A rental firm hires out warehouse robots by the week. Its customers need a low self-driving carrier that moves one open plastic crate between picking stations. People load and unload it by hand. Hired units are driven into rack posts, loaded carelessly and returned scuffed, so the firm's own fitters must be able to replace what gets damaged. The robot recharges itself at a dock and also takes a cable charger. Anyone beside or behind it must be able to stop it by hand. It works indoors on dry floors.

The crate is given: 600 mm wide, 560 mm long and 191 mm high. Its foot is 533 x 544 mm and 13 mm deep, which leaves a ledge along each 560 mm side. The crate travels with its 600 mm side across the robot.

| Need | Target or limit |
|---|---|
| Payload | 100 kg, centred up to 100 mm fore or aft of the crate's middle |
| Top speed | 1.5 m/s |
| Running time | 6 h at an average of 150 W |
| Floor | 5% ramps; 5 mm edges, also from rest |
| Aisle | turns on the spot within 1.2 m |
| Height of the crate's ledge | 500 mm at most |
| Mass without crate | 110 kg at most, for the firm's van lifts |
| People | detected on all sides; the 200 mm lying test piece of ISO 3691-4 detected in its path |
| Knocks | rack post at 0.3 m/s, laden, with no damage beyond a cheap outer piece |
| Battery change | one person, 10 minutes, robot standing on its wheels |
| Protection | IP20 |
| Volume | 150 a year |
| Build cost | 15,000 euros, with tooling spread over two years |

# The design

**What the brief asks of the wheels**

I take 200 kg gross: 90 kg of robot as a first estimate, 100 kg of payload, the crate and a margin. The pieces as drawn add up to roughly 100 kg, which uses up the margin: with the crate's 2.3 kg the gross is about 202 kg, 1% more than the sums below take.

- Pulling away at 0.5 m/s² on a 5% ramp: 100 N + 98 N + 39 N of rolling drag (2%) = 237 N.
- Stopping at 1.5 m/s² down the ramp: 300 + 98 = 398 N. At a friction of 0.6, the driven tyres must carry 398 / 0.6 = 663 N.
- A stop from 1.5 m/s takes 1.5² / (2 x 1.5) = 0.75 m.

**Turning in the aisle, gripping when laden**

| Choice | Options | Outcome |
|---|---|---|
| Drive position | middle, or 300 mm toward one end | At the end, the far corner sweeps a 1.57 m circle. In the middle it sweeps about 1.03 m. |
| Drive suspension | rigid, sprung, or bogie | Rigid: an edge under a caster unloads the drive wheels. Springs that press with 663 N leave only 981 - 663 = 318 N on all the casters when empty. On a bogie, grip grows with the load. |
| Scanners | one in front, or two at opposite corners | One 270° scanner leaves a quarter blind, and the robot reverses. |

Each bogie is a steel arm that joins a drive wheel to the front caster on its side. The pivot lies 100 mm ahead of the axle. The trailing caster touches the floor 215 mm ahead of the pivot, so the drive wheel takes 215 / 315 = 68% of the pivot load. About half the payload reaches the tyres. I estimate 525 N on them empty, so 525 + 490 = 1,015 N laden, which grips with 609 N. Two rear casters on the frame complete the stance. Buffers limit the swing to 4° each way.

**Drive wheels**

| Demand | Per wheel | Available |
|---|---|---|
| Ramp and acceleration | 237 N / 2 x 0.075 m = 8.9 N m | 10 N m rated |
| Drive wheels on a 5 mm edge, from rest | (525 N + 64% of 981 N) / 2 x 0.0269 m = 15.5 N m, with the load 100 mm forward | 20 N m peak |
| Speed | 191 rpm | 3,000 / 15 = 200 rpm |

The bought gearmotor gives 250 W at 3,000 rpm through 15:1: 0.80 N m x 15 x 0.85 = 10 N m. It is 195 mm long, so two fit on one axis with 10 mm between them.

The gearbox does not carry the wheel. A hollow axle runs in two 6005 bearings, and the dished hub puts the tread's centre between them. The pivot is a 20 mm pin. Even with the whole 200 kg on the two drive wheels, whose treads stand 60 mm out from the pins' seats, 981 N x 60 mm / 785 mm³ = 75 MPa.

**Seeing under 200 mm**

The scanners need a clear slot round the robot, so the body is split. Below is a welded steel frame; above it sits the electronics tray. A core of 436 x 584 mm joins them across a slot 41 mm high. The scanners hang head down at the front left and rear right, each turned so that its blind quarter falls on the robot. The beam leaves at 198 mm and is set to dip 0.4° toward its corner, so 1.2 m ahead it runs below 195 mm. Each bracket is levelled by nuts on three studs that stand on the steel frame.

**Carrying the crate**

The crate's ledges rest on two runners, and four locators hold its foot fore and aft. The deck is 6 mm aluminium on four M10 seats. Its side strip, taken as a beam between the seats, sees 500 N x 450 mm / 8 / 864 mm³ = 33 MPa. The runners stand 81 mm outside the seats, though: with the load 100 mm forward, each front seat also takes 322 N x 81 mm = 26 N m, and the plate's stress there has to be worked out before release. Cut from 6 mm steel, the plate would weigh about 17 kg instead of 6 and use up what is left under the mass limit, so I take aluminium. The runners' tops come out at 452 mm, with the tray's electronics in a single layer under the deck.

**Rental knocks**

Four cast polyurethane bumpers grip steel at the corners, and each comes off with screws from below. A laden knock at 0.3 m/s carries 9 J. To stay within the front bar's 4 kN, rubber and steel together must give 2 x 9 / 4,000 = 4.5 mm. There is only 5.8 mm of rubber before the steel, so this needs a test. The front lamps have low domes of 14 mm and stay 4 mm behind the bumpers' faces; domes of 20 mm would stand 2 mm ahead of them. That is still 4.5 - 4 = 0.5 mm too little when the bumpers give the full 4.5 mm.

**Pieces at 150 a year**

The cost aim rules out injection moulds for the large covers. They are vacuum formed or bent hot, and both shell caps come from one tool. Only the small lamp pods are injection moulded, with one mould for each end.

| Pieces | Material | Process and what it asks |
|---|---|---|
| Tub, chassis plate, core, ribs, pads | S235 | laser, bend, weld; tabs and slots locate them |
| Bogie arms | S235, 10 mm | laser; wheel and pivot seats bored in one set-up |
| Bumper bar, cross tube | S355 | laser; turning, reamed in line after welding |
| Axles, pivot pins | 42CrMo4 | turned, seats ground |
| Bearing housings, spacers | C45 | turned |
| Hubs, runners | 6061-T6 | turned; sawn bar |
| Deck plate; tray, skirts | 6061-T6; 5052 | laser; the sheet pieces are bent |
| Upper frame | S235 tube | sawn, welded |
| Fascia, rear covers, shell caps, top cover | ABS | vacuum formed with draft, routed |
| Shell flanks | ABS sheet | cut flat, lip bent hot |
| Tyres, bumpers | polyurethane rubber | cast |
| Control pod, stop cups | PA12 | printed, no tool |

Gearmotors, casters, bearings, slides, battery, scanners, computer, controllers, lamps and switches are bought.

**Power, stopping and cables**

The 38.4 V, 30 Ah battery holds 1,152 Wh. A laden stop returns up to 200 x 1.5 x 1.5 = 450 W on the level and 398 x 1.5 = 597 W down the ramp, which the pack cannot take with a contactor open. A brake chopper on the motor controller's terminals therefore burns up to 50² / 3.3 = 758 W. The safety controller watches the ramp, then drops torque and brakes.

All rising cables pass through four grommets inside the core, so none crosses the beam. Motor leads are tied close to the bogie pivots, where the swing moves them least. Earth wires bridge the pivots' oiled bushes.

**Assembly and service**

The lower frame is welded and coated first. Bogies slide on from the sides, each held by one screw and a washer. Motor controller, bumpers, rear casters and base covers follow. The electronics tray is built on the bench and lowered on; then come scanners, upper frame, battery, shell and deck.

To change the battery, two screws free the rear hatch and two more free the drawer. The drawer travels 350 mm, which brings the pack 15 mm clear of the shell. With its strap off, it lifts straight up.

**Check against the brief**

| Target | Verdict |
|---|---|
| 100 kg, 100 mm off centre | To be tested. In a full brake stop with the load 100 mm forward, I estimate 55 N left on the rear casters; the limit is about 125 mm. |
| 1.5 m/s | Met: 1.57 m/s at rated motor speed |
| 6 h | Met with a new pack, by calculation: 900 of 1,152 Wh. Aged to 80%, it holds 922 Wh and only just lasts, so it must be replaced by then. |
| 5% ramp | Met: 8.9 of 10 N m |
| 5 mm edges | To be tested, casters too; the drive wheels need 15.5 of 20 N m |
| 1.2 m aisle | Met: about 1.03 m |
| Ledge height 500 mm | Met: 452 mm |
| 110 kg | To be weighed: the pieces as drawn add up to roughly 100 kg, above my first estimate of 90 kg |
| Detecting people | To be tested, with each scanner set on the finished robot |
| Knock at 0.3 m/s | Missed between the bumpers: at the front a post meets the steel apron, with no rubber to give 4.5 mm. Rubber must run across apron and hatch too: in front on the bar itself, as 4.5 mm of rubber over the apron could not give 4.5 mm, and at the hatch on a steel beam that comes off with it. It must stand at least 4.5 - 2 = 2.5 mm further out in front, which covers the lamps as well, and at least 3.3 - 2 + 4.5 = 5.8 mm at the rear, where the hatch screws' heads are 3.3 mm proud of the hatch and the bumpers only 2 mm. That adds about 10 mm to the turning circle. Room for the beam among the charge contacts and their leads has to be worked out, and the rubber's give tried. Corners: missed by 0.5 mm at the front lamps, so the front bumpers must come out by the same 2.5 mm; and by 1.5 mm at the rear lamps, which stand 3 mm behind the rear bumpers' cut corners, so these must come out by 1.5 mm. Sides: missed, as a post that catches only the outer 8 mm passes the bumpers, 588 mm wide, and meets the 604 mm deck. The side stop buttons stand out further still, to 617 mm across. The bumpers and the steel in them must reach past these, which adds about another 20 mm to the turning circle. Otherwise to be tested. |
| Battery change | To be tested; four screws, plugs and a strap |
| Stopping by hand | Met: a stop button in each flank and one at the rear. With the right and rear ones alone, a person on the left would have to reach round the robot. |
| Charging | To be tested: two dock contacts in the rear hatch; behind it, the pack's port takes a cable charger |
| Replacing damaged pieces | To be tested: the covers are screwed on, partly from within the 41 mm slot |
| IP20 | To be tested |
| 15,000 euros | Not costed. Formed covers, shared tools and passive bogies serve it. |

Trade-off that stays open until it is tested:

- Full braking locks the wheels of an empty robot, so the brakes close only at rest, if the ramp fails or if their supply is cut. Locked tyres still slow it by about 525 N x 0.6 / 100 kg = 3.2 m/s², more than the ramp's 1.5; whether it skids straight has to be tried.

Not acceptable as drawn:

- About 50 kg on the empty deck's front edge pitches the body 4° onto its buffers. Someone may sit there, so locks must hold the bogies whenever the robot stands, at some cost in mass.
- The brake release needs a live battery. A dead pack must be charged or changed before the robot can be pushed. To free a person it has pinned, the brakes need a hand release that works without power; room for it has to be found.

The model that follows has none of the changes that this list and the table ask for. They must be drawn, tried, weighed and costed before its release.

design.py (build123d, millimetres) builds the pieces and their assembly, and ends with product, the parts list, where each made piece names the folder of its shop programs. Part 1 of 5:

FILE: design.py
"""Warehouse autonomous mobile robot: a 100 kg crate carrier on two driven bogies and four casters.

The front looks toward -y and the robot's left is +x. Frame plates and covers share the robot's datum,
on the floor midway between the drive wheels; all other pieces have an origin of their own.
"""

import functools
import math

from build123d import *


X, Y, Z = Vector(1, 0, 0), Vector(0, 1, 0), Vector(0, 0, 1)
LEFT, RIGHT, FRONT, REAR = 1, -1, -1, 1
SIDES, ENDS = (LEFT, RIGHT), (FRONT, REAR)
HANDS = {LEFT: "left", RIGHT: "right"}
CORNERS = [(s, e) for e in ENDS for s in SIDES]
CUT, KEEP = Mode.SUBTRACT, Mode.INTERSECT
CLEAR = {3: 3.4, 4: 4.5, 5: 5.5, 6: 6.6, 8: 9, 10: 11}  # ISO 273 medium
CLINCH_HOLE = {3: 4.2, 4: 5.4, 5: 6.4, 6: 8.7}
WELD_NUT_HOLE = 8  # DIN 929 M6
INSERT_HOLE = 5  # M4 heat-set inserts
PANEL_HOLE, PANEL_KEYWAY, PANEL_KEYWAY_W = 22.3, 24.1, 3.2  # IEC 60947-5-1 buttons and lamps, and the keyway for those that are turned
SEAM = 0.5  # half the gap between two covers
EDGE_BREAK = 0.5
TAB, TAB_PLAY = 20, 0.3  # welded pieces stand in slots and holes of their neighbours

# Axes
WHEEL_D, WHEEL_W, TRACK = 150, 40, 480
AXLE_Z = WHEEL_D / 2
PIVOT_Y, PIVOT_Z, BOGIE_SWING = -100, 110, 4  # a third of the way to the caster, so that the drive wheels carry half of the robot
CASTER_X, CASTER_Y, CASTER_H, CASTER_D, TRAIL = 215, 345, 108, 80, 30
CASTER_BOLTS = [(x, y) for x in (-40, 40) for y in (-30, 30)]  # 80 x 60 plate pattern
TWIN_X, TWIN_Y, TWIN_H, TWIN_D, TWIN_W, TWIN_GAP, TWIN_TRAIL, TWIN_STEM = 262, 360, 114, 90, 17, 14, 28, 12  # the rear casters have twin wheels
CASTER_POSE = (165, -15, 10, 10)
GEAR_RATIO = 15

# Lower frame
STEEL = 3
TUB_X, TUB_Y, TUB_Z = 125, 394, 30
PLATE_X, PLATE_Y, PLATE_Z, PLATE_R = 272, 416, 181, 36
SLOT_Z = PLATE_Z + STEEL
CORE_X, CORE_Y = 218, 292
TUB_TAB_Y, CORE_TAB_X, CORE_TAB_Y, RIB_TAB_X, RIB_TAB_Z, PAD_TAB_Y, CORE_BOSS_D, CORE_SPIGOT_D = 200, 150, 60, 144, 145, 405, 18, 12
CROSS_TUBE_D, CROSS_TUBE_STEP, CROSS_TUBE_X, PIN_D, PIN_SEAT = 32, 30, 180, 20, 36
PAD_W, PAD_L, RIB_Y = 108, 88, 36
CONTROLLER_Y, WALL_EYE_Y, WALL_EYE_Z, WALL_EYE_D = -265, -200, 75, 20
LACING_PITCH, LACING_W, LACING_BARS = 10, 16, [(Vector(0, -148, 136), Z), (Vector(0, -236, 168), Y), (Vector(0, 20, 155), Y)]
CONTROLLER_SCREWS = [(x, y) for x in (-84, 84) for y in (-30, 30)]
STAY_X, STAY_Y, STAY_FOOT_X = 105, {FRONT: -158, REAR: 185}, 279
EARTH_BOSS, RING_T = (-105, 273), 0.8  # earth points are masked from the powder
BOND_Y, BOND_TUB_Z, BOND_ARM_Z = PIVOT_Y - 35, 55, 135  # an earth wire bridges each pivot's oiled bushes

# Bogie and wheel
ARM_X, ARM_T, ARM_TOP = 200, 10, 152
BOSS_X, BOSS_D, BOSS_SHOULDER, BOSS_L = 188, 36, 42, 74
BUSH_D, BUSH_L, BUSH_FLANGE, BUSH_FLANGE_T = 26, 22, 32, 3
COLLAR_T, JOURNAL_L = 4.7, BOSS_L + 2 * BUSH_FLANGE_T + 0.6
BUFFER_Y, BUFFER_H = (PIVOT_Y - 200, PIVOT_Y + 200), 15
WEIGHT_Y, WEIGHT_Z, WEIGHT_PITCH, WEIGHTS = 125, 108, 44, 3
PILOT_D, FLANGE_PCD, MOTOR_SQ, SHAFT_D, SHAFT_KEY = 50, 70, 60, 14, 5
SPIGOT_L, FLANGE_D, FLANGE_T, BARREL_D, HOUSING_L, HOUSING_THROAT = 5, 84, 8, 58, 44, 40
BEARING_ID, BEARING_OD, BEARING_W, BEARING_AT, SPACER_W = 25, 47, 12, 9, 6  # 6005
RING_AT, RING_GROOVE_D, RING_GROOVE_W = BEARING_AT + 2 * BEARING_W + SPACER_W, 49.5, 1.85  # DIN 472 groove
AXLE_COLLAR_D, AXLE_COLLAR_L, AXLE_L, AXLE_SOCKET = 30, 14, 54, 29
HUB_AT, HUB_L, HUB_D, WEB_T, RIM_D, RIM_BORE = 36, 19, 48, 10, 134, 120
TREAD_KEYS, TREAD_KEY_D = 12, 8
KEY_W, KEY_H, KEY_L, KEY_AT, KEY_SEAT = 8, 7, 16, 45, 4  # DIN 6885 A
HOUSING_X = ARM_X + ARM_T
AXLE_X = HOUSING_X + BEARING_AT
DISH = AXLE_X + HUB_AT - TRACK / 2  # from the tread's middle to the hub's web

# Battery and motor controller
BATTERY_W, BATTERY_L, BATTERY_H, BATTERY_Y = 190, 270, 135, 225
SLED_T, STRAP_Y, STRAP_STUD_X = 2, 20, 108
SLED_Z, CONTROLLER_SLED_T = TUB_Z + STEEL, 3
CONTROLLER = Vector(0, CONTROLLER_Y, SLED_Z + CONTROLLER_SLED_T)
CHOPPER, CHOPPER_SCREWS = Vector(0, -112, CONTROLLER.Z), [(x, y) for x in (-74, 74) for y in (-23, 23)]
SLIDE_L, SLIDE_H, SLIDE_T, SLIDE_WEB = 350, 35, 12.7, 1.2  # full extension: the pack comes out 15 mm past the shell, and lifts straight up
SLIDE_Y, SLIDE_Z, SLIDE_TUB_Y, SLIDE_TRAY_Y = 250, SLED_Z + 22, (100, 300, 400), (110, 200, 340)
DRAWER_X, DRAWER_Y, DRAWER_Z = TUB_X - STEEL - SLIDE_T, BATTERY_L / 2 + SLED_T + 0.5, SLED_Z + 2
DRAWER_LIP, DRAWER_WALL, DRAWER_EAR, DRAWER_GRIP = 18, 30, 42, 70
STRAP_H = SLED_T + BATTERY_H + 2 - DRAWER_EAR  # the strap squeezes a 3 mm foam pad to 2
LUG_X, LUG_Y, LUG_Z, LUG_W = 112, BATTERY_Y + DRAWER_Y - SLED_T, 102, 20
HATCH_SCREW_X, HATCH_SCREW_Z = 109, 131
CONTACT_X, CONTACT_Z, CONTACT_D, CONTACT_SCREW_X, CONTACT_SUNK = 28, 72, 30, 62, 5
CHARGE_FUSE_SIZE, CHARGE_FUSE_Z, CHARGE_FUSE_SCREW_X = (44, 16, 18), 122, 12

# Grey base
BASE_X, BASE_Y, BASE_CORNER, BASE_WALL, BASE_EDGE = 292, 435, 20, 3, 6
BEVEL_Z, FACET_Z, GROOVE = 171, 156, 0.8
BEVEL = PLATE_Z - BEVEL_Z
BASE_SEAM_Y, CORNER_SEAM_X, CORNER_SEAM_Z = 392, 243, {FRONT: 139, REAR: 150}
BASE_DRAFT = 3  # on the sides of the end covers, for the forming tool
HATCH_X = 136
COVER_SCREW_Y, COVER_TOP, COVER_HOLE = 407, PLATE_Z - SEAM, 9
COVER_BOSS_D, COVER_BOSS_L, COVER_SPIGOT_D, COVER_SPIGOT_L = 16, 8, COVER_HOLE - 0.2, BASE_WALL + SEAM
COVER_SCREW_X = {FRONT: (-248, -152, -60, 60, 152, 248), REAR: (-248, -152, 152, 248)}
RISE = {FRONT: 0, REAR: 23}  # the rear bumper sits higher
BUMPER_Z, BUMPER_TOP, BUMPER_PROUD, BUMPER_EDGE, BUMPER_LEG_Y = 84, 108, 2, 3, 240
COVER_Z, RECESS_Z, RECESS, SCOOP, RECESS_DRAFT, TRIM_R = 116, 110, 4, 3, 35, 4.5
CORNER_RECESS = [(98, 90, 9), (131, 138, 9), (244, 138, 9), (263, 90, 9)]  # (x, z) of the rims
LAMP_RECESS = [(-263, 90, 9), (-259, 155, 9), (-148, 155, 9), (-136, 90, 9)]
CORNER_SCOOP = ((146, 238), (118, 131))
FASCIA_EDGE = [(-300, COVER_Z), (-262, COVER_Z, TRIM_R), (-257, RECESS_Z), (-170, RECESS_Z), (-175, 141, TRIM_R), (-147, 141, TRIM_R), (-143, 131), (-36, 131, TRIM_R),
               (-29, COVER_Z), (114, COVER_Z, TRIM_R), (117, RECESS_Z), (252, RECESS_Z), (258, COVER_Z, TRIM_R), (300, COVER_Z)]
QUARTER_Z, QUARTER_KNEE, QUARTER_SCOOP = BUMPER_TOP + RISE[REAR] + 1, (259, 165), ((276, 380), (138, 152))
QUARTER_SCREW_Y = (275, 383)
BAR_Z, BAR_BACK, BAR_ROOT, BAR_RELIEF = 101, 404, 376, 408  # the relief clears a leading caster at the top of its travel
BACKING_X, BACKING_Y, BACKING_CORNER, BUMPER_LIP, BUMPER_PLAY = 288, 431, 19, (276, 414), 0.2  # the steel in the bumpers' grooves
BUMPER_SCREWS = {FRONT: [(150, 422), (260, 422)], REAR: [(150, 422), (282, 385), (282, 262)]}
APRON_X, APRON_Z, APRON_T = 123, 29, 2
APRON_SCREWS = [(-10, -418), (100, -418)]
SKIRT_T, SKIRT_Z, SKIRT_FLANGE_X, SKIRT_SCREW_X, SKIRT_SCREW_Y = 2, 25, 251, 261, (-275, -135, 70, 240)
WINDOW_Y, WINDOW_T = RECESS + BASE_WALL - BASE_Y, 2
CAMERA = Vector(-76, -413, BAR_Z + APRON_T)
CAMERA_SCREWS = (-22.5, 22.5)
WHITE_LAMP, WHITE_LAMP_L, WHITE_LAMP_H = Vector(-211, RECESS - BASE_Y, 141), 50, 17
GREEN_LAMP_X, GREEN_LAMP_Y, GREEN_LAMP_Z, GREEN_PITCH, GREEN_SCREWS = 283, -217, 55, 40, (-9, 9)
SONAR_D, SONAR_L, SIDE_WINDOW_H = 12, 20, 18
CHEEK = Plane((BASE_X, -BASE_SEAM_Y, 0), x_dir=Y.rotate(Axis.Z, -BASE_DRAFT), z_dir=X.rotate(Axis.Z, -BASE_DRAFT))  # the fascia's left side
SONARS = [(CHEEK.from_local_coords((-11, 133)), CHEEK.z_dir), (Vector(-248, RECESS - BASE_Y, 140), -Y), *[(Vector(s * 195, BASE_Y, 156), Y) for s in SIDES]]

# Tray and upper frame
TRAY_X, TRAY_Y, TRAY_Z, TRAY_T, TRAY_LIP_Z, EAR_Z = 297, 408, 225, 3, 292, 380
TRAY_TOP = TRAY_Z + TRAY_T
POST_X, POST_Y, TUBE, TUBE_WALL, FRAME_TOP, FOOT_T = 200, 225, 25, 2, 402, 5  # deck mount: four M10 on 450 x 400, clear of the locators
FOOT_BOLTS = [(-28, -26), (-28, 26)]
FRAME_BOLTS = [(s * (POST_X + x), e * POST_Y + y) for s, e in CORNERS for x, y in FOOT_BOLTS]
GROMMET_D, GROMMETS = 60, [(-40, -245), (40, -245), (-40, 30), (40, 30)]
SCANNER_X, SCANNER_Y, SCANNER_SQ = 236, 335, 80
SCANNER_CASE, SCANNER_BOLT_Z = (34, 82), 60  # above the beam
SCANNER_CORNERS = [(LEFT, FRONT), (RIGHT, REAR)]
SCANNER_TURN = -45  # each looks out over its corner, so that its blind quarter falls on the robot itself
SCAN_Z, SCAN_HEAD, SCAN_WINDOW, SCAN_BAY = 198, 40, 28, 80  # the whole window stands over the chassis plate; the head's end cap hangs in an open bay
SCAN_DIP = 0.4  # as set, toward the corner: the beam rises over the robot, and falls to 188 to 194 at 1.2 m ahead, under the 200 mm of a lying person (ISO 3691-4)
LEVEL_STUDS, LEVEL_STUD_L, THIN_NUT_T = [(203, 277), (163, 277), (165, 310)], 45, 4  # a twelfth of a turn of a nut tilts the beam by 0.15 degrees
BRACKET_W, BRACKET_T, BRACKET_Z, BRACKET_TOP, BRACKET_BOLT_Y = 64, 5, 38, 72, 22
COMPUTER, SAFETY, RADIO = Vector(-200, -40, TRAY_TOP), Vector(205, -50, TRAY_TOP), Vector(-200, -338, TRAY_TOP)
SOUNDER, POWER_RAIL = Vector(-60, -350, TRAY_TOP), Vector(0, 200, TRAY_TOP)
COMPUTER_SCREWS = [(x, y) for x in (-62, 62) for y in (-65, 65)]
RADIO_SCREWS, SOUNDER_SCREWS = [(-57, -15), (57, -25)], [(-27, 0), (27, 0)]
POWER_RAIL_L, SAFETY_RAIL_L, RAIL_SCREW_IN = 236, 110, 20
CAGE_X, CAGE_L, CAGE_H = 132, 170, 128
CAGE_SCREWS = [(x, y) for x in (-143, 143) for y in (-70, 70)]
RAIL_PLACES = {"Converter-1": -96, "Ground block-1": -58, "Contactor-1": 8, "Contactor-2": 56, "Precharge relay-1": 90}
RAIL_UNITS = list(RAIL_PLACES)
BOARD_L, BOARD_W, BOARD_T, BOARD_STANDOFF = 160, 100, 1.6, 10
BOARD = Vector(0, -115, TRAY_Z + BOARD_STANDOFF)
BOARD_HOLES = [(x, y) for x in (-75, 0, 75) for y in (-45, 45)]

# Lamp band and white shell
BAND_Z, BAND_TOP, BAND_Y, BAND_WALL = 222, 254.5, 419, 3
BAND_RISE = {FRONT: 0, REAR: 17}  # the rear lamps sit higher
BAND_MID = {e: (BAND_Z + BAND_TOP) / 2 + BAND_RISE[e] for e in ENDS}
POD_X, POD_R, POD_FROM_Y = {FRONT: 293, REAR: 295}, {FRONT: 17, REAR: 5}, {FRONT: 387, REAR: 316}
POD_DRAFT, RIB_DRAFT, PIN_DRAFT = 3, 1, 0.6  # for the mould
POD_SCREW_X, POD_BOSS_D = (212, 232), 10
REFLECTOR_L, REFLECTOR_H, REFLECTOR_AT = 40, 7, (56, -5)
BAR_L, BAR_Y, BAR_DEPTH, BAR_WALL = 390, 423, 13, 2
LED_BOARD_L, LED_BOARD_W, LED_STANDOFF, LED_HOLE_X, LED_HOLE_UP, LED_PLUG_X = 366, 22, 8, (-176, -60, 60, 176), 5, 150
AMBER_LAMPS = [(Vector(s * 260, -BAND_Y, BAND_MID[FRONT]), -Y) for s in SIDES] + [(Vector(s * 279, 407, BAND_MID[REAR]), (X * s + Y).normalized()) for s in SIDES]
SHELL_X, SHELL_Y, SHELL_R, SHELL_Z, SHELL_TOP, SHELL_EDGE, SHELL_WALL = 300, 425, 40, 255, 387, 7, 3
SHELL_SEAM_Y, FLANK_Z, FLANK_NOTCH_Y, FLANK_LIP_X = 372, 228, 315, 266
CAP_FLARE, CAP_SIDE_DRAFT, FORM_DRAFT = 0.4, 1.5, 3  # draft for the forming tool
CAP_SCREWS = {e: [(379, 269 + BAND_RISE[e]), (379, 371)] for e in ENDS}
FLANK_SCREWS = [(-350, 265), (288, 269), (326, 281)]
FLAP_Y, FLAP_TOP, FLAP_SCREW = (-150, 15), 271, (-14, 283)
FLAP_GAP = (FLAP_Y[0] + 9, FLAP_Y[1] - 9)  # in the tray's wall, which backs both ends of the flap
SIDE_STOPS = {s: Vector(s * TRAY_X, s * 185, 315) for s in (RIGHT, LEFT)}  # the left one lies further to the rear than the service flap
CUP_D, CUP_RIM, CUP_DEPTH, CUP_SCREW_R = 86, 116, 20, 51
PANEL_X, PANEL_Y, PANEL_Z, PANEL_H, PANEL_LEG_X, PANEL_FOOT = 158, 399, 315, 76, 104, 6
PANEL_PLACES = {"release": -122, "fuses": -60, "main": 0, "reset": 58, "stop": 122}
FUSE_SIZE, FUSE_LID, FUSE_SCREW_Z = (44, 36, 70), (34, 42), 29
SWITCH_SCREWS = [(x, y) for x in (-18, 18) for y in (-18, 18)]  # 36 x 36 front mounting of cam switches
PANEL_SCREWS = [(x, y) for x in (-94, 94) for y in (370, 389)]

# Top cover, deck and crate
TOP_X, TOP_Y, TOP_R, TOP_Z, TOP_WALL = 275, 405, 45, 387.5, 2.7
TOP_SCREW_Y, RIVET_NUT_D, RIVET_NUT_HEAD = 120, 6, 8
TOP_SCREWS = [(s * POST_X, e * TOP_SCREW_Y) for s, e in CORNERS] + [(0, e * POST_Y) for e in ENDS]
DECK_X, DECK_L, DECK_Y, DECK_Z, DECK_T = 302, 750, 30, 426, 6
DECK_TOP = DECK_Z + DECK_T
RAIL_T, RAIL_DROP, RAIL_HEM, GUARD_L, GUARD_H, END_RAIL_L, END_RAIL_H = 2, 37, 13, 520, 29, 536, 20
END_RAIL_HOLE_X = 117
SIDE_RAIL_SCREW_X, SIDE_RAIL_SCREW_Y = 287, (-360, -280, 280, 360)
END_RAIL_SCREW_X, END_RAIL_SCREW_IN = 228, 15
STRIP_L, STRIP_Y, STRIP_H, STRIP_FOOT, STRIP_SCREW_X, STRIP_SCREW_OUT = 372, -327, 17, 46, (-160, 0, 160), 14
STRIP_HOLES = [(x, 0, 11) for x in (-162, 162)]
RUNNER_X, RUNNER_W, RUNNER_H, RUNNER_L, RUNNER_Y, RUNNER_SCREWS = 281, 25, 20, 586, -33, (-200, 0, 200)
RUNNER_HOLES = [Vector(RUNNER_W / 2, y, 14) for y in (10 - RUNNER_L / 2, RUNNER_L / 2 - 10)]
LOCATOR_X, LOCATOR_W, LOCATOR_L, LOCATOR_H, LOCATOR_LEAD = 226, 76, 52, 28, 10
LOCATOR_SCREWS = [(-24, 32), (24, 32)]
CRATE_X, CRATE_Y, CRATE_H, CRATE_RIB, CRATE_WALL, CRATE_FOOT, CRATE_INSET = 300, 280, 178, 12, 2.5, 13, 8
CRATE_Z = DECK_TOP + RUNNER_H
LABEL, LABEL_PEGS = Vector(-218.5, CRATE_RIB - CRATE_Y, 53), (-12, 12)
LOCATOR_Y = CRATE_Y - CRATE_INSET + 2  # 2 mm of play round the crate's foot


# ---------------------------------------------------------------- features

def on(point, way):
    """A place with its z along way."""
    way = Vector(way)
    return Plane(Vector(point), x_dir=Y.cross(way) if abs(way.X) > 0.5 else X, z_dir=way).location


def pm(v):
    return -v, v


def block(xs, ys, zs, mode=Mode.ADD):
    """A box between two limits on each axis."""
    with Locations([tuple(sum(v) / 2 for v in (xs, ys, zs))]):
        Box(*(abs(v[1] - v[0]) for v in (xs, ys, zs)), mode=mode)


def rods(d, starts, way, length, mode=Mode.ADD):
    """Cylinders that run from each start along way."""
    with Locations([on(p, way) for p in starts]):
        Cylinder(d / 2, length, align=(Align.CENTER, Align.CENTER, Align.MIN), mode=mode)


def holes(d, starts, way, depth):
    rods(d, starts, way, depth, CUT)


def countersinks(size, starts, way):
    """90 degree seats for ISO 10642 heads."""
    with Locations([on(p, way) for p in starts]):
        Cone(1.12 * size, size / 2, 0.62 * size, align=(Align.CENTER, Align.CENTER, Align.MIN), mode=CUT)


def outline(*corners):
    """A polygon of corners (u, v) or (u, v, radius)."""
    with BuildSketch() as sketch:
        with BuildLine():
            Polyline([c[:2] for c in corners], close=True)
        make_face()
        for u, v, radius in (c for c in corners if len(c) == 3):
            fillet(sketch.vertices().sort_by_distance((u, v, 0))[0], radius)
    return sketch.sketch


def windows(centres, w, h, radius=0):
    """Like rectangles, with round corners if a radius is given."""
    with BuildSketch() as sketch:
        with Locations(list(centres)):
            if 2 * radius >= min(w, h):
                SlotOverall(max(w, h), min(w, h), rotation=90 * (h > w))
            elif radius:
                RectangleRounded(w, h, radius)
            else:
                Rectangle(w, h)
    return sketch.sketch


def rect(us, vs, radius=0):
    return windows([(sum(us) / 2, sum(vs) / 2)], abs(us[1] - us[0]), abs(vs[1] - vs[0]), radius)


def folded(t, *path, radius=None):
    """The section of bent sheet, t thick, that lies to the left of path. The inner radius is t unless given."""
    radius = radius or t
    points = [Vector(*p) for p in path]
    normals = [Z.cross((b - a).normalized()) for a, b in zip(points, points[1:])]
    near, far = [], []
    for k, p in enumerate(points):
        a, b = normals[max(k - 1, 0)], normals[min(k, len(normals) - 1)]
        q, turn = p + (a + b) * (t / (1 + a.dot(b))), a.cross(b).Z
        bent = abs(turn) > 1e-6
        near.append((p.X, p.Y, radius + t * (turn > 0))[:2 + bent])
        far.append((q.X, q.Y, radius + t * (turn < 0))[:2 + bent])
    return outline(*near, *far[::-1])


def slots(centres, w, h):
    """For tabs of w by h."""
    return windows(centres, w + TAB_PLAY, h + TAB_PLAY)


def prism(axis, sketch, limits, mode=Mode.ADD):
    """Extrudes a sketch between two limits. Along X it is drawn in (y, z), along Y in (x, z), along Z in (x, y)."""
    low, high = sorted(limits)
    plane = Plane.YZ.offset(low) if axis == X else Plane.XZ.offset(-low) if axis == Y else Plane.XY.offset(low)
    extrude(plane * sketch, high - low, dir=axis, mode=mode)


def turned(profile, mode=Mode.ADD):
    """Revolves a closed profile of (diameter, z) about z."""
    revolve(Plane.XZ * outline(*[(d / 2, *rest) for d, *rest in profile]), Axis.Z, mode=mode)


def ring(bore, d, z0, z1, edge=0.0):
    """The profile of a sleeve with chamfered edges."""
    if not edge:
        return [(bore, z0), (d, z0), (d, z1), (bore, z1)]
    return [(bore + 2 * edge, z0), (d - 2 * edge, z0), (d, z0 + edge), (d, z1 - edge),
            (d - 2 * edge, z1), (bore + 2 * edge, z1), (bore, z1 - edge), (bore, z0 + edge)]


def hexagon(across_flats):
    with BuildSketch() as sketch:
        RegularPolygon(across_flats / 2, 6, major_radius=False)
    return sketch.sketch


def keyed_hole():
    """For a button or switch; the keyway lies toward +x."""
    with BuildSketch() as sketch:
        Circle(PANEL_HOLE / 2)
        Rectangle(PANEL_KEYWAY - PANEL_HOLE / 2, PANEL_KEYWAY_W, align=(Align.MIN, Align.CENTER))
    return sketch.sketch


def level(points, z, about=Vector()):
    """A pattern of (x, y) about a point, at height z."""
    return [Vector(about.X + x, about.Y + y, z) for x, y in points]


def bolt_circle(first, z):
    return [PolarLocations(FLANGE_PCD / 2, 4, first).local_locations[k].position + Z * z for k in range(4)]


# ---------------------------------------------------------------- grey base

def sink(body, face, rim, depth, wall):
    """Forms a recess in a flat face of a body that lies a wall under the skin. Its sides slope, and are rounded at floor and rim."""
    slope = math.radians(RECESS_DRAFT)
    with BuildSketch() as mouth:
        add(rim)
        if wall:
            offset(amount=wall * (1 - math.sin(slope)) / math.cos(slope))
    with BuildPart() as sunk:
        add(body)
        extrude(face.offset(-wall) * mouth.sketch, -depth, taper=RECESS_DRAFT, mode=CUT)
        for below, radius in ((wall + depth, 1 + wall), (wall, 1.5 + BASE_WALL - wall)):
            level_with = face.offset(-below)
            fillet([e for e in sunk.edges() if all((level_with * mouth.sketch).distance_to(e @ t) < 1e-3 for t in (0, 0.5, 1))], radius)
    return sunk.part


@functools.cache
def base_body(end, wall):
    """One end of the base, less a wall: cut corners, a bevelled top and a facet over each corner, with every edge rounded."""
    faces = [((0, end * BASE_Y, 0), Y * end), (Z * COVER_TOP, Z), ((0, end * BASE_Y, BEVEL_Z), (0, end, 1))]
    for s in SIDES:
        corner = (s * (BASE_X - BASE_CORNER), end * BASE_Y, FACET_Z)
        faces += [((s * BASE_X, end * BASE_SEAM_Y, 0), (s, end * math.tan(math.radians(BASE_DRAFT)), 0)), ((s * BASE_X, 0, BEVEL_Z), (s, 0, 1)), (corner, (s, end, 0)), (corner, (s, end, 1.1))]
    with BuildPart() as body:
        block(pm(300), (end * 360, end * 440), (70, SLOT_Z))
        for point, normal in faces:
            split(bisect_by=Plane(point, z_dir=normal).offset(-BASE_EDGE), keep=Keep.BOTTOM)
        offset(amount=BASE_EDGE - wall)
    return body.part


@functools.cache
def fascia_body(wall):
    """The front end with its recesses: one for the white lamp, and one at the left corner with a scoop in its floor."""
    body, face = base_body(FRONT, wall), Plane.XZ.offset(BASE_Y)
    for rim in (LAMP_RECESS, CORNER_RECESS):
        body = sink(body, face, outline(*rim), RECESS, wall)
    return sink(body, face.offset(-RECESS), rect(*CORNER_SCOOP, 5), SCOOP, wall)


def corner_seam(end, from_y):
    """The fine groove that runs level round a left corner."""
    outer, inner, z = base_body(end, -1), base_body(end, GROOVE), CORNER_SEAM_Z[end]
    with BuildPart() as groove:
        add(outer)
        block((CORNER_SEAM_X, 300), (from_y, end * 440), (z - SEAM, z + SEAM), KEEP)
        add(inner, mode=CUT)
    return groove.part


def make_front_fascia():
    """One forming from corner to corner. It hangs under the chassis plate by six bonded bosses."""
    outer, inner, eye = fascia_body(0), fascia_body(BASE_WALL), SONARS[0][0]
    seam = corner_seam(FRONT, eye.Y)
    with BuildPart() as fascia:
        add(outer)
        add(inner, mode=CUT)
        prism(Y, outline(*FASCIA_EDGE, (300, SLOT_Z), (-300, SLOT_Z)), (-440, -BASE_SEAM_Y - SEAM), KEEP)
        add(seam, mode=CUT)
        prism(X, windows([(eye.Y, eye.Z)], SONAR_D + 0.5, SIDE_WINDOW_H, 2), (BASE_X - 6, BASE_X), CUT)
        prism(Y, windows([(WHITE_LAMP.X, WHITE_LAMP.Z)], WHITE_LAMP_L + 0.6, WHITE_LAMP_H + 0.6, WHITE_LAMP_H), (-BASE_Y, WINDOW_Y), CUT)
        holes(SONAR_D + 0.5, [SONARS[1][0]], Y, BASE_WALL)
        holes(COVER_HOLE, [(x, -COVER_SCREW_Y, COVER_TOP) for x in COVER_SCREW_X[FRONT]], -Z, BASE_WALL)
    return fascia.part


def make_camera_window():
    """Black to the eye and clear to the camera's infrared. It is bonded behind the fascia's two recesses, and darkens the slot between them."""
    sill, lap, x = BAR_Z + APRON_T + SEAM, BUMPER_TOP + SEAM, APRON_X - 1
    with BuildPart() as window:
        prism(Y, outline((-200, lap), (-x, lap), (-x, sill), (x, sill), (x, lap), (141, lap), (141, 145, 3), (-180, 145, 3), (-180, 127, 3), (-200, 127, 3)), (WINDOW_Y, WINDOW_Y + WINDOW_T))
    return window.part


@functools.cache
def make_rear_cover_left():
    outer, inner, seam = base_body(REAR, 0), base_body(REAR, BASE_WALL), corner_seam(REAR, BASE_SEAM_Y)
    with BuildPart() as cover:
        add(outer)
        add(inner, mode=CUT)
        block((HATCH_X + SEAM, 300), (BASE_SEAM_Y + SEAM, 440), (COVER_Z + RISE[REAR], SLOT_Z), KEEP)
        add(seam, mode=CUT)
        holes(SONAR_D + 0.5, [SONARS[2][0]], -Y, BASE_WALL)
        holes(COVER_HOLE, [(x, COVER_SCREW_Y, COVER_TOP) for x in COVER_SCREW_X[REAR] if x > 0], -Z, BASE_WALL)
    return cover.part


def make_rear_cover_right():
    return mirrored(make_rear_cover_left())


def quarter_seam(side):
    """(y, z) along the seam between skirt (side -1) and quarter panel (side 1), from the bumper up."""
    (y, z), gap = QUARTER_KNEE, side * SEAM
    return [(BUMPER_LEG_Y + gap, QUARTER_Z), (y + gap, z), (y + gap, SLOT_Z)]


@functools.cache
def quarter_body(wall):
    """The skirt's section over the left rear bumper, less a wall, with a scoop like the front one."""
    x, top, ease, radius = BASE_X - wall, COVER_TOP - wall, wall * math.tan(math.radians(22.5)), BASE_EDGE - wall
    with BuildPart() as body:
        prism(Y, outline((230, 110), (x, 110), (x, BEVEL_Z - ease, radius), (BASE_X - BEVEL + SEAM - ease, top, radius), (230, top)), (BUMPER_LEG_Y - 30, BASE_SEAM_Y + 30))
    return sink(body.part, Plane.YZ.offset(BASE_X), rect(*QUARTER_SCOOP, 5), SCOOP, wall)


QUARTER_BAY = ((SCANNER_X - SCAN_BAY / 2, SCANNER_X + 35), (SCANNER_Y - 35, SCANNER_Y + 35))  # round the scanner's end cap


@functools.cache
def make_quarter_panel_left():
    outer, inner, y = quarter_body(0), quarter_body(BASE_WALL), BASE_SEAM_Y - SEAM
    with BuildPart() as panel:
        add(outer)
        add(inner, mode=CUT)
        prism(X, outline(*quarter_seam(1), (y, SLOT_Z), (y, QUARTER_Z)), (SKIRT_FLANGE_X, 300), KEEP)
        prism(Z, rect(*QUARTER_BAY, 10), (COVER_TOP - BASE_WALL, COVER_TOP), CUT)
        holes(COVER_HOLE, [(SKIRT_SCREW_X, v, COVER_TOP) for v in QUARTER_SCREW_Y], -Z, BASE_WALL)
    return panel.part


def make_quarter_panel_right():
    return mirrored(make_quarter_panel_left())


def make_cover_boss():
    """Bonded behind a cover. Its spigot takes an M4 heat-set insert, and reaches through the cover to bear at z = 0"""
    with BuildPart() as boss:
        turned([(INSERT_HOLE, 0), (COVER_SPIGOT_D, 0), (COVER_SPIGOT_D, -COVER_SPIGOT_L), (COVER_BOSS_D, -COVER_SPIGOT_L), (COVER_BOSS_D, -COVER_BOSS_L), (INSERT_HOLE, -COVER_BOSS_L)])
    return boss.part


def cut_corner(x, y, cut, *radius):
    """The two points at which the corner (x, y) is cut off."""
    return [(x, y - cut, *radius), (x - cut, y, *radius)]


def bumper_groove(end):
    """The room for the steel in a left bumper."""
    x, y = BACKING_X + BUMPER_PLAY, BACKING_Y + BUMPER_PLAY
    with BuildPart() as groove:
        prism(Z, outline(*[(u, end * v) for u, v in [(0, 0), (x, 0), *cut_corner(x, y, BACKING_CORNER), (0, y)]]), pm(ARM_T / 2))
    return groove.part


def bumper(end):
    """A strip of C section that grips the edge of the steel behind it. Drawn for the left about its middle plane, and turned over for the right."""
    x, y, half = BASE_X + BUMPER_PROUD, BASE_Y + BUMPER_PROUD, (BUMPER_TOP - BUMPER_Z) / 2
    x0, y0 = (APRON_X + 2 * SEAM, BASE_SEAM_Y + SEAM) if end == FRONT else (HATCH_X + SEAM, BUMPER_LEG_Y + SEAM)
    groove = bumper_groove(end)
    with BuildPart() as strip:
        prism(Z, outline(*[(u, end * v, *r) for u, v, *r in [(0, 0), (x, 0), *cut_corner(x, y, BASE_CORNER + 1, 12), (0, y)]]), pm(half))
        fillet(strip.edges().filter_by(Axis.Z, reverse=True), BUMPER_EDGE)
        block((x0, 300), (end * y0, end * 440), pm(half), KEEP)
        prism(Z, rect(*map(pm, BUMPER_LIP), 10), pm(half), CUT)
        add(groove, mode=CUT)
        holes(CLEAR[4], [(u, end * v, -half) for u, v in BUMPER_SCREWS[end]], Z, 2 * half)
        if end == FRONT:
            holes(3, [(x, -404, 0)], -X, GROOVE / 2)
        else:  # the covers' seam runs on down the bumper
            block((x - GROOVE / 2, x), (BASE_SEAM_Y - SEAM, BASE_SEAM_Y + SEAM), pm(half), CUT)
    return strip.part


def make_front_bumper():
    return bumper(FRONT)


def make_rear_bumper():
    return bumper(REAR)


def make_front_apron():
    top, face, flat = BAR_Z + APRON_T, -BASE_Y, APRON_X - 2 * APRON_T
    with BuildPart() as apron:
        prism(X, folded(APRON_T, (face + 31, top), (face, top), (face, APRON_Z)), pm(flat))
        fillet(apron.edges().filter_by(Axis.Y).group_by(Axis.Z)[0], 3)
        prism(Z, folded(APRON_T, (-APRON_X, face + 30), (-APRON_X, face), (APRON_X, face), (APRON_X, face + 30)), (52, BUMPER_Z - 1))
        holes(CLINCH_HOLE[5], level(APRON_SCREWS, top), -Z, APRON_T)
        holes(CLEAR[3] + 0.6, [CAMERA + X * x for x in CAMERA_SCREWS], -Z, APRON_T)
    return apron.part


HATCH_SCREWS = [Vector(x, BASE_Y, HATCH_SCREW_Z) for x in pm(HATCH_SCREW_X)]
CONTACT_SCREWS = [Vector(x, BASE_Y, CONTACT_Z) for x in pm(CONTACT_SCREW_X)] + [Vector(x, BASE_Y, CHARGE_FUSE_Z) for x in pm(CHARGE_FUSE_SCREW_X)]


def make_battery_hatch():
    """Carries the charge contacts. Its two screws face the rear; behind it lie the battery's plugs and its drawer"""
    top = PLATE_Z - SEAM
    with BuildPart() as hatch:
        prism(X, folded(APRON_T, (BASE_Y - 18, SKIRT_Z), (BASE_Y, SKIRT_Z), (BASE_Y, BEVEL_Z), (BASE_Y - top + BEVEL_Z, top), (COVER_SCREW_Y, top)), pm(HATCH_X - SEAM))
        prism(Y, windows([(0, CONTACT_Z)], 2 * CONTACT_X + CONTACT_D + 8, CONTACT_D + 8, 20), (BASE_Y - APRON_T, BASE_Y), CUT)
        holes(CLEAR[4], CONTACT_SCREWS, -Y, APRON_T)
        prism(Y, windows([(p.X, p.Z) for p in HATCH_SCREWS], 9, 7, 3.5), (BASE_Y - APRON_T, BASE_Y), CUT)
    return hatch.part


@functools.cache
def make_skirt_left():
    y, hem = BASE_SEAM_Y - SEAM, SKIRT_Z + 2 * SKIRT_T + 2
    with BuildPart() as skirt:
        prism(Y, folded(SKIRT_T, (270, SKIRT_Z), (BASE_X, SKIRT_Z), (BASE_X, BEVEL_Z), (BASE_X - BEVEL, PLATE_Z), (SKIRT_FLANGE_X, PLATE_Z)), pm(y))
        prism(X, outline((-400, 86), (-204, 86, 4), (-176, hem), (-176, 10), (-400, 10)), (240, 300), CUT)  # front caster and lamp
        prism(X, outline((400, SLOT_Z), *quarter_seam(-1)[::-1], (BUMPER_LEG_Y - SEAM, 106), (226, 106, 3), (206, hem), (206, 10), (400, 10)), (240, 300), CUT)
        prism(Z, windows([(SCANNER_X, -SCANNER_Y)], SCAN_BAY - 10, SCAN_BAY, 10), (PLATE_Z - SKIRT_T, PLATE_Z), CUT)
        holes(CLINCH_HOLE[4], [(SKIRT_SCREW_X, v, PLATE_Z) for v in SKIRT_SCREW_Y], -Z, SKIRT_T)
        holes(CLEAR[5], [(STAY_FOOT_X, v, SKIRT_Z) for v in STAY_Y.values()], Z, SKIRT_T)
    return skirt.part


def mirrored(piece):
    with BuildPart() as other:
        mirror(piece, Plane.YZ)
    return other.part


def make_skirt_right():
    return mirrored(make_skirt_left())


# ---------------------------------------------------------------- lamp band and white shell

def pod_plan(end, wall):
    """What lies inside a left pod's outer face, less a wall. The front corner is round; the rear one is cut off, and carries its lamp."""
    lean, x, y0, y = math.tan(math.radians(POD_DRAFT)), POD_X[end] - wall, POD_FROM_Y[end], BAND_Y - wall
    corner = [(x - (y - y0) * lean, y)]
    if end == REAR:
        lamp = AMBER_LAMPS[2][0]
        facet = lamp.X + lamp.Y - wall * math.sqrt(2)
        leg = (facet - x - y0) / (1 - lean)
        corner = [(x - leg * lean, y0 + leg), (facet - y, y)]
    return outline((0, end * y0), (x, end * y0), *[(u, end * v, POD_R[end] - wall) for u, v in corner], (0, end * y))


POD_DIMPLE, POD_DIMPLE_D = Vector(POD_X[FRONT] - 1.4, -395, 0), 10


def pod_seams():
    """The upright seams of a front pod: beside the light bar, and on both sides of the lamp's field."""
    return windows([(x, -BAND_Y) for x in (206, *[AMBER_LAMPS[0][0].X + u for u in pm(16)])], 2 * SEAM, 2 * GROOVE)


def lamp_pod(end):
    """The black corner of the lamp band; its tongue carries one end of the diffuser. Drawn for the left about its middle plane, and turned over for the right."""
    inner, half, play = BAR_L / 2 + 0.2, (BAND_TOP - BAND_Z) / 2, BAR_WALL + 0.3
    lamp, way = AMBER_LAMPS[1 + end]
    heel, tongue = half - (BAND_Y - POD_FROM_Y[end]) * math.tan(math.radians(RIB_DRAFT)), BAR_Y - play - BAND_WALL
    outward = lambda y: Plane((0, end * y, 0), x_dir=X, z_dir=Y * end)
    with BuildPart() as pod:
        prism(Z, pod_plan(end, 0), pm(half))
        prism(Z, pod_plan(end, BAND_WALL), pm(half), CUT)
        prism(X, outline(*[(end * y, s * z) for s in SIDES for y, z in ((POD_FROM_Y[end], heel), (BAND_Y, half))[::s]]), (inner, 300), KEEP)
        extrude(outward(BAND_Y) * rect((inner, inner + BAND_WALL), pm(half)), BAR_Y - BAND_Y, taper=RIB_DRAFT)
        block((inner - 8, inner + 1), (end * tongue, end * (BAR_Y - play)), pm(half - play))
        for z in pm(half - play - 1):
            extrude(outward(tongue) * windows([(inner - 3, z)], 10, 2), BAR_Y - BAR_DEPTH + play - tongue, taper=RIB_DRAFT)
        for x in POD_SCREW_X:  # bosses for M4 inserts
            extrude(outward(BAND_Y - BAND_WALL) * Pos(x, 0) * Face(Wire.make_circle(POD_BOSS_D / 2)), TRAY_Y + BAND_WALL - BAND_Y, taper=RIB_DRAFT)
            extrude(outward(TRAY_Y) * Pos(x, 0) * Face(Wire.make_circle(INSERT_HOLE / 2)), 8, taper=PIN_DRAFT, mode=CUT)
        fillet([e for e in pod.edges().filter_by(GeomType.CIRCLE) if e.is_closed and abs(e.radius - POD_BOSS_D / 2) < 0.01], BAND_WALL / 4)
        holes(PANEL_HOLE, [(lamp.X, lamp.Y, 0)], -way, BAND_WALL + 1)
        if end == FRONT:
            prism(Z, pod_seams(), pm(half), CUT)
            holes(POD_DIMPLE_D, [POD_DIMPLE], X, BAND_WALL)
    return pod.part


def make_front_pod():
    return lamp_pod(FRONT)


def make_rear_pod():
    return lamp_pod(REAR)


def make_diffuser():
    """A C profile; its face is at y = 0."""
    half = (BAND_TOP - BAND_Z) / 2
    with BuildPart() as diffuser:
        prism(X, rect((0, BAR_DEPTH), pm(half), 2), pm(BAR_L / 2))
        block(pm(BAR_L), (BAR_WALL, BAR_DEPTH - BAR_WALL), pm(half - BAR_WALL), CUT)
        block(pm(BAR_L), (BAR_WALL, BAR_DEPTH), pm(half - 2 * BAR_WALL), CUT)
    return diffuser.part


@functools.cache
def cap_body(wall, past=0.0):
    """The front end of the white shell, less a wall, and carried on past its trimmed edges."""
    side, top = (math.tan(math.radians(a)) for a in (CAP_SIDE_DRAFT, FORM_DRAFT))
    face, seam = -SHELL_Y + wall, -SHELL_SEAM_Y - SEAM + past
    x0, x1 = (SHELL_X + CAP_FLARE - wall + (y + SHELL_SEAM_Y) * side for y in (face, seam))
    with BuildPart() as body:
        prism(Z, outline((-x1, seam), (-x0, face, SHELL_R - wall), (x0, face, SHELL_R - wall), (x1, seam)), (SHELL_Z - past, SHELL_TOP + 10))
        split(bisect_by=Plane((0, -SHELL_SEAM_Y, SHELL_TOP - wall), z_dir=(0, -top, 1)), keep=Keep.BOTTOM)
        fillet(body.faces().sort_by(Axis.Z)[-1].edges().sort_by(Axis.Y)[:-1], SHELL_EDGE - wall)
    return body.part


def shell_cap(end):
    """Both caps come from one tool, and are drawn the same way round; the rear one is trimmed higher."""
    outer, inner = cap_body(0), cap_body(SHELL_WALL, 5)
    with BuildPart() as cap:
        add(outer)
        add(inner, mode=CUT)
        holes(5, [(-310, -y, z) for y, z in CAP_SCREWS[end]], X, 620)
        if end == REAR:
            split(bisect_by=Plane.XY.offset(SHELL_Z + BAND_RISE[REAR]))
            prism(Y, rect(pm(PANEL_X), (SHELL_Z, PANEL_Z + PANEL_H / 2), 8), (-430, -415), CUT)  # round the control panel
    return cap.part


def make_front_cap():
    return shell_cap(FRONT)


def make_rear_cap():
    return shell_cap(REAR)


def flank(side):
    with BuildPart() as panel:
        path = [(side * SHELL_X, FLANK_Z), (side * SHELL_X, SHELL_TOP), (side * FLANK_LIP_X, SHELL_TOP)][::side]
        prism(Y, folded(SHELL_WALL, *path, radius=SHELL_EDGE - SHELL_WALL), pm(SHELL_SEAM_Y - SEAM))
        prism(X, rect((FLANK_NOTCH_Y, 400), (200, SHELL_Z + BAND_RISE[REAR]), 3), pm(310), CUT)
        holes(CLEAR[5], [(side * SHELL_X, y, z) for y, z in [*FLANK_SCREWS, FLAP_SCREW]], -X * side, SHELL_WALL)
        holes(CUP_RIM + 2, [SIDE_STOPS[side]], X * side, SHELL_WALL)  # stop button
        if side == LEFT:
            prism(X, rect(FLAP_Y, (200, FLAP_TOP), 3), pm(310), CUT)
    return panel.part


def make_flank_left():
    return flank(LEFT)


def make_flank_right():
    return flank(RIGHT)


FLAP_FACE, FLAP_TONGUE, FLAP_PLAY = (FLAP_Y[0] + 1, FLAP_Y[1] - 1), (FLAP_GAP[0] + 0.6, FLAP_GAP[1] - 0.6), 0.4


def make_service_flap():
    """Covers the safety controller's service port. Its tongue is screwed behind the flank; with the screw out it slides 23 mm down into the slot and comes away."""
    with BuildPart() as flap:
        block((TRAY_X + FLAP_PLAY, SHELL_X), FLAP_FACE, (FLANK_Z, FLAP_TOP - 1))
        block((TRAY_X, TRAY_X + FLAP_PLAY), FLAP_TONGUE, (FLANK_Z, FLAP_TOP - 1))
        block((TRAY_X - COVER_SPIGOT_L, TRAY_X), FLAP_TONGUE, (FLANK_Z, TRAY_LIP_Z))
        chamfer(flap.edges().group_by(Axis.Z)[-1].sort_by(Axis.X)[-1], 1)
        holes(COVER_HOLE, [(TRAY_X, *FLAP_SCREW)], -X, COVER_SPIGOT_L)
    return flap.part


def make_stop_cup():
    """Sets the side stop button's head 8 mm proud of the flank, for the palm; its rim bears on the tray at z = 0"""
    bore = CUP_D - 2 * SHELL_WALL
    with BuildPart() as cup:
        turned([(PANEL_HOLE, -CUP_DEPTH), (bore, -CUP_DEPTH, 3), (bore, SHELL_WALL, 2), (CUP_RIM, SHELL_WALL), (CUP_RIM, 0), (CUP_D, 0),
                (CUP_D, -CUP_DEPTH - SHELL_WALL, 6), (PANEL_HOLE, -CUP_DEPTH - SHELL_WALL)])
        prism(Z, keyed_hole(), (-CUP_DEPTH - SHELL_WALL, -CUP_DEPTH), CUT)
        holes(CLEAR[4] + 0.3, [Y * y for y in pm(CUP_SCREW_R)], Z, SHELL_WALL)
    return cup.part


def make_control_pod():
    """A recess behind the rear cap for brake release, fuses, main switch, reset and stop button"""
    back, fuses, main = PANEL_Y - 3, PANEL_PLACES["fuses"], PANEL_PLACES["main"]
    with BuildPart() as pod:
        prism(Y, windows([(0, PANEL_Z)], 2 * PANEL_X + 6, PANEL_H + 6, 11), (back, SHELL_Y - SHELL_WALL - 1))
        for s in SIDES:
            prism(X, outline((362, TRAY_TOP), (401, TRAY_TOP), (401, PANEL_Z + 20), (back - 4, PANEL_Z + 20)), (s * (PANEL_LEG_X - 2), s * (PANEL_LEG_X + 2)))
            block((s * (PANEL_LEG_X - 19), s * PANEL_LEG_X), (362, 401), (TRAY_TOP, TRAY_TOP + PANEL_FOOT))
        prism(Y, windows([(0, PANEL_Z)], 2 * PANEL_X, PANEL_H, 8), (PANEL_Y, SHELL_Y), CUT)
        for name in ("release", "reset", "stop"):
            prism(Y, Pos(PANEL_PLACES[name], PANEL_Z) * keyed_hole(), (back, PANEL_Y), CUT)
        holes(PANEL_HOLE + 0.2, [(main, back, PANEL_Z)], Y, 3)
        holes(CLEAR[4] + 0.3, [(main + x, back, PANEL_Z + z) for x, z in SWITCH_SCREWS], Y, 3)
        prism(Y, windows([(fuses, PANEL_Z)], FUSE_LID[0] + 1, FUSE_LID[1] + 1, 2), (back, PANEL_Y), CUT)
        holes(CLEAR[4] + 0.3, [(fuses, back, PANEL_Z + z) for z in pm(FUSE_SCREW_Z)], Y, 3)
        holes(CLEAR[4] + 0.3, level(PANEL_SCREWS, TRAY_TOP), Z, PANEL_FOOT)
    return pod.part

# ---------------------------------------------------------------- top cover and deck

def top_body(wall, past=0.0):
    flare, top = past * math.tan(math.radians(FORM_DRAFT)) - wall, FRAME_TOP + TOP_WALL - wall
    with BuildPart() as body:
        with BuildSketch(Plane.XY.offset(TOP_Z - past)):
            RectangleRounded(2 * (TOP_X + flare), 2 * (TOP_Y + flare), TOP_R + flare)
        extrude(amount=top - TOP_Z + past, taper=FORM_DRAFT)
        fillet(body.edges().group_by(Axis.Z)[-1], 5.8 - wall)
    return body.part


def make_top_cover():
    outer, inner = top_body(0), top_body(TOP_WALL, 5)
    with BuildPart() as cover:
        add(outer)
        add(inner, mode=CUT)
        holes(30, [(s * POST_X, e * POST_Y, FRAME_TOP) for s, e in CORNERS], Z, 5)
        holes(5, level(TOP_SCREWS, FRAME_TOP), Z, 5)
    return cover.part


SIDE_RAIL_SCREWS = [(s * SIDE_RAIL_SCREW_X, y) for s in SIDES for y in SIDE_RAIL_SCREW_Y]
END_RAIL_SCREWS = [(s * END_RAIL_SCREW_X, e * (DECK_L / 2 - END_RAIL_SCREW_IN)) for s, e in CORNERS]
STRIP_SCREWS = [(x, STRIP_Y - STRIP_SCREW_OUT) for x in STRIP_SCREW_X]
DECK_RUNNER_SCREWS = [(s * RUNNER_X, RUNNER_Y + y) for s in SIDES for y in RUNNER_SCREWS]
DECK_LOCATOR_SCREWS = [(s * LOCATOR_X + x, e * (LOCATOR_Y + y)) for s, e in CORNERS for x, y in LOCATOR_SCREWS]


def make_deck_plate():
    with BuildPart() as plate:
        prism(Z, rect(pm(DECK_X), pm(DECK_L / 2), 2), (0, DECK_T))
        prism(Z, windows([(s * DECK_X, 0) for s in SIDES], 2 * RAIL_T + 1, GUARD_L + 2), (0, DECK_T), CUT)
        prism(Z, windows([(x, y) for x in pm(85) for y in (-150, 0, 150)], 130, 115, 20), (0, DECK_T), CUT)
        holes(CLEAR[10], [(s * POST_X, e * POST_Y - DECK_Y, 0) for s, e in CORNERS], Z, DECK_T)
        holes(CLEAR[5], level(SIDE_RAIL_SCREWS + END_RAIL_SCREWS + DECK_RUNNER_SCREWS, 0), Z, DECK_T)
        countersinks(5, level(SIDE_RAIL_SCREWS + END_RAIL_SCREWS, DECK_T), -Z)
        holes(5, level(DECK_LOCATOR_SCREWS, 0), Z, DECK_T)
        holes(4, level(STRIP_SCREWS, 0), Z, DECK_T)
    return plate.part


def make_deck_side_rail():
    """Its outer face is at x = 0, and its two tabs lie under the deck plate at z = 0."""
    with BuildPart() as rail:
        prism(Y, folded(RAIL_T, (-RAIL_HEM, -RAIL_DROP), (0, -RAIL_DROP), (0, 0), (-32, 0)), pm(DECK_L / 2))
        block((-40, 5), pm(GUARD_L / 2 + 3), (-3 * RAIL_T, 5), CUT)
        prism(X, rect(pm(GUARD_L / 2), (-10, GUARD_H), 2), (-RAIL_T, 0))
        prism(X, windows([(y, -15) for y in pm(298)], 60, 9, 1), pm(5), CUT)
        holes(4, [(0, y, -26) for y in pm(343)], -X, RAIL_T)
        holes(CLINCH_HOLE[5], [(SIDE_RAIL_SCREW_X - DECK_X, y, 0) for y in SIDE_RAIL_SCREW_Y], -Z, RAIL_T)
    return rail.part


def make_deck_end_rail():
    with BuildPart() as rail:
        prism(X, folded(RAIL_T, (0, -END_RAIL_H), (0, 0), (-25, 0)), pm(END_RAIL_L / 2))
        holes(CLINCH_HOLE[5], [(x, -END_RAIL_SCREW_IN, 0) for x in pm(END_RAIL_SCREW_X)], -Z, RAIL_T)
        holes(5, [(x, 0, -11) for x in pm(END_RAIL_HOLE_X)], -Y, RAIL_T)
    return rail.part


def make_front_strip():
    with BuildPart() as strip:
        prism(X, folded(RAIL_T, (-STRIP_FOOT, 0), (0, 0), (0, STRIP_H)), pm(STRIP_L / 2))
        fillet(strip.edges().filter_by(Axis.Y).group_by(Axis.Z)[-1], 3)
        holes(CLEAR[4], [(x, -STRIP_SCREW_OUT, 0) for x in STRIP_SCREW_X], Z, RAIL_T)
        holes(3, STRIP_HOLES, -Y, RAIL_T)
    return strip.part


RUNNER_SECTION = [(EDGE_BREAK - RUNNER_W / 2, 0), (RUNNER_W / 2 - EDGE_BREAK, 0), (RUNNER_W / 2, EDGE_BREAK), *cut_corner(RUNNER_W / 2, RUNNER_H, EDGE_BREAK),
                  (LOCATOR_LEAD - RUNNER_W / 2, RUNNER_H), (-RUNNER_W / 2, RUNNER_H - LOCATOR_LEAD), (-RUNNER_W / 2, EDGE_BREAK)]


def make_runner():
    """Its bevel looks toward the crate's foot, and centres it before the rim comes down to the guards."""
    with BuildPart() as runner:
        prism(Y, outline(*RUNNER_SECTION), pm(RUNNER_L / 2))
        holes(5, [(0, y, 0) for y in RUNNER_SCREWS], Z, 10)
        holes(4.2, [(0, y, 0) for y in RUNNER_SCREWS], Z, 14)
        holes(4.2, RUNNER_HOLES, -X, 6)
    return runner.part


def make_locator():
    """The face at y = 0 looks toward the crate."""
    with BuildPart() as locator:
        block(pm(LOCATOR_W / 2), (0, LOCATOR_L), (0, LOCATOR_H))
        chamfer(locator.edges().group_by(Axis.Z)[-1].sort_by(Axis.Y)[0], LOCATOR_LEAD)
        with Locations(level(LOCATOR_SCREWS, LOCATOR_H)):
            CounterBoreHole(CLEAR[5] / 2, 5, LOCATOR_H / 2)
    return locator.part
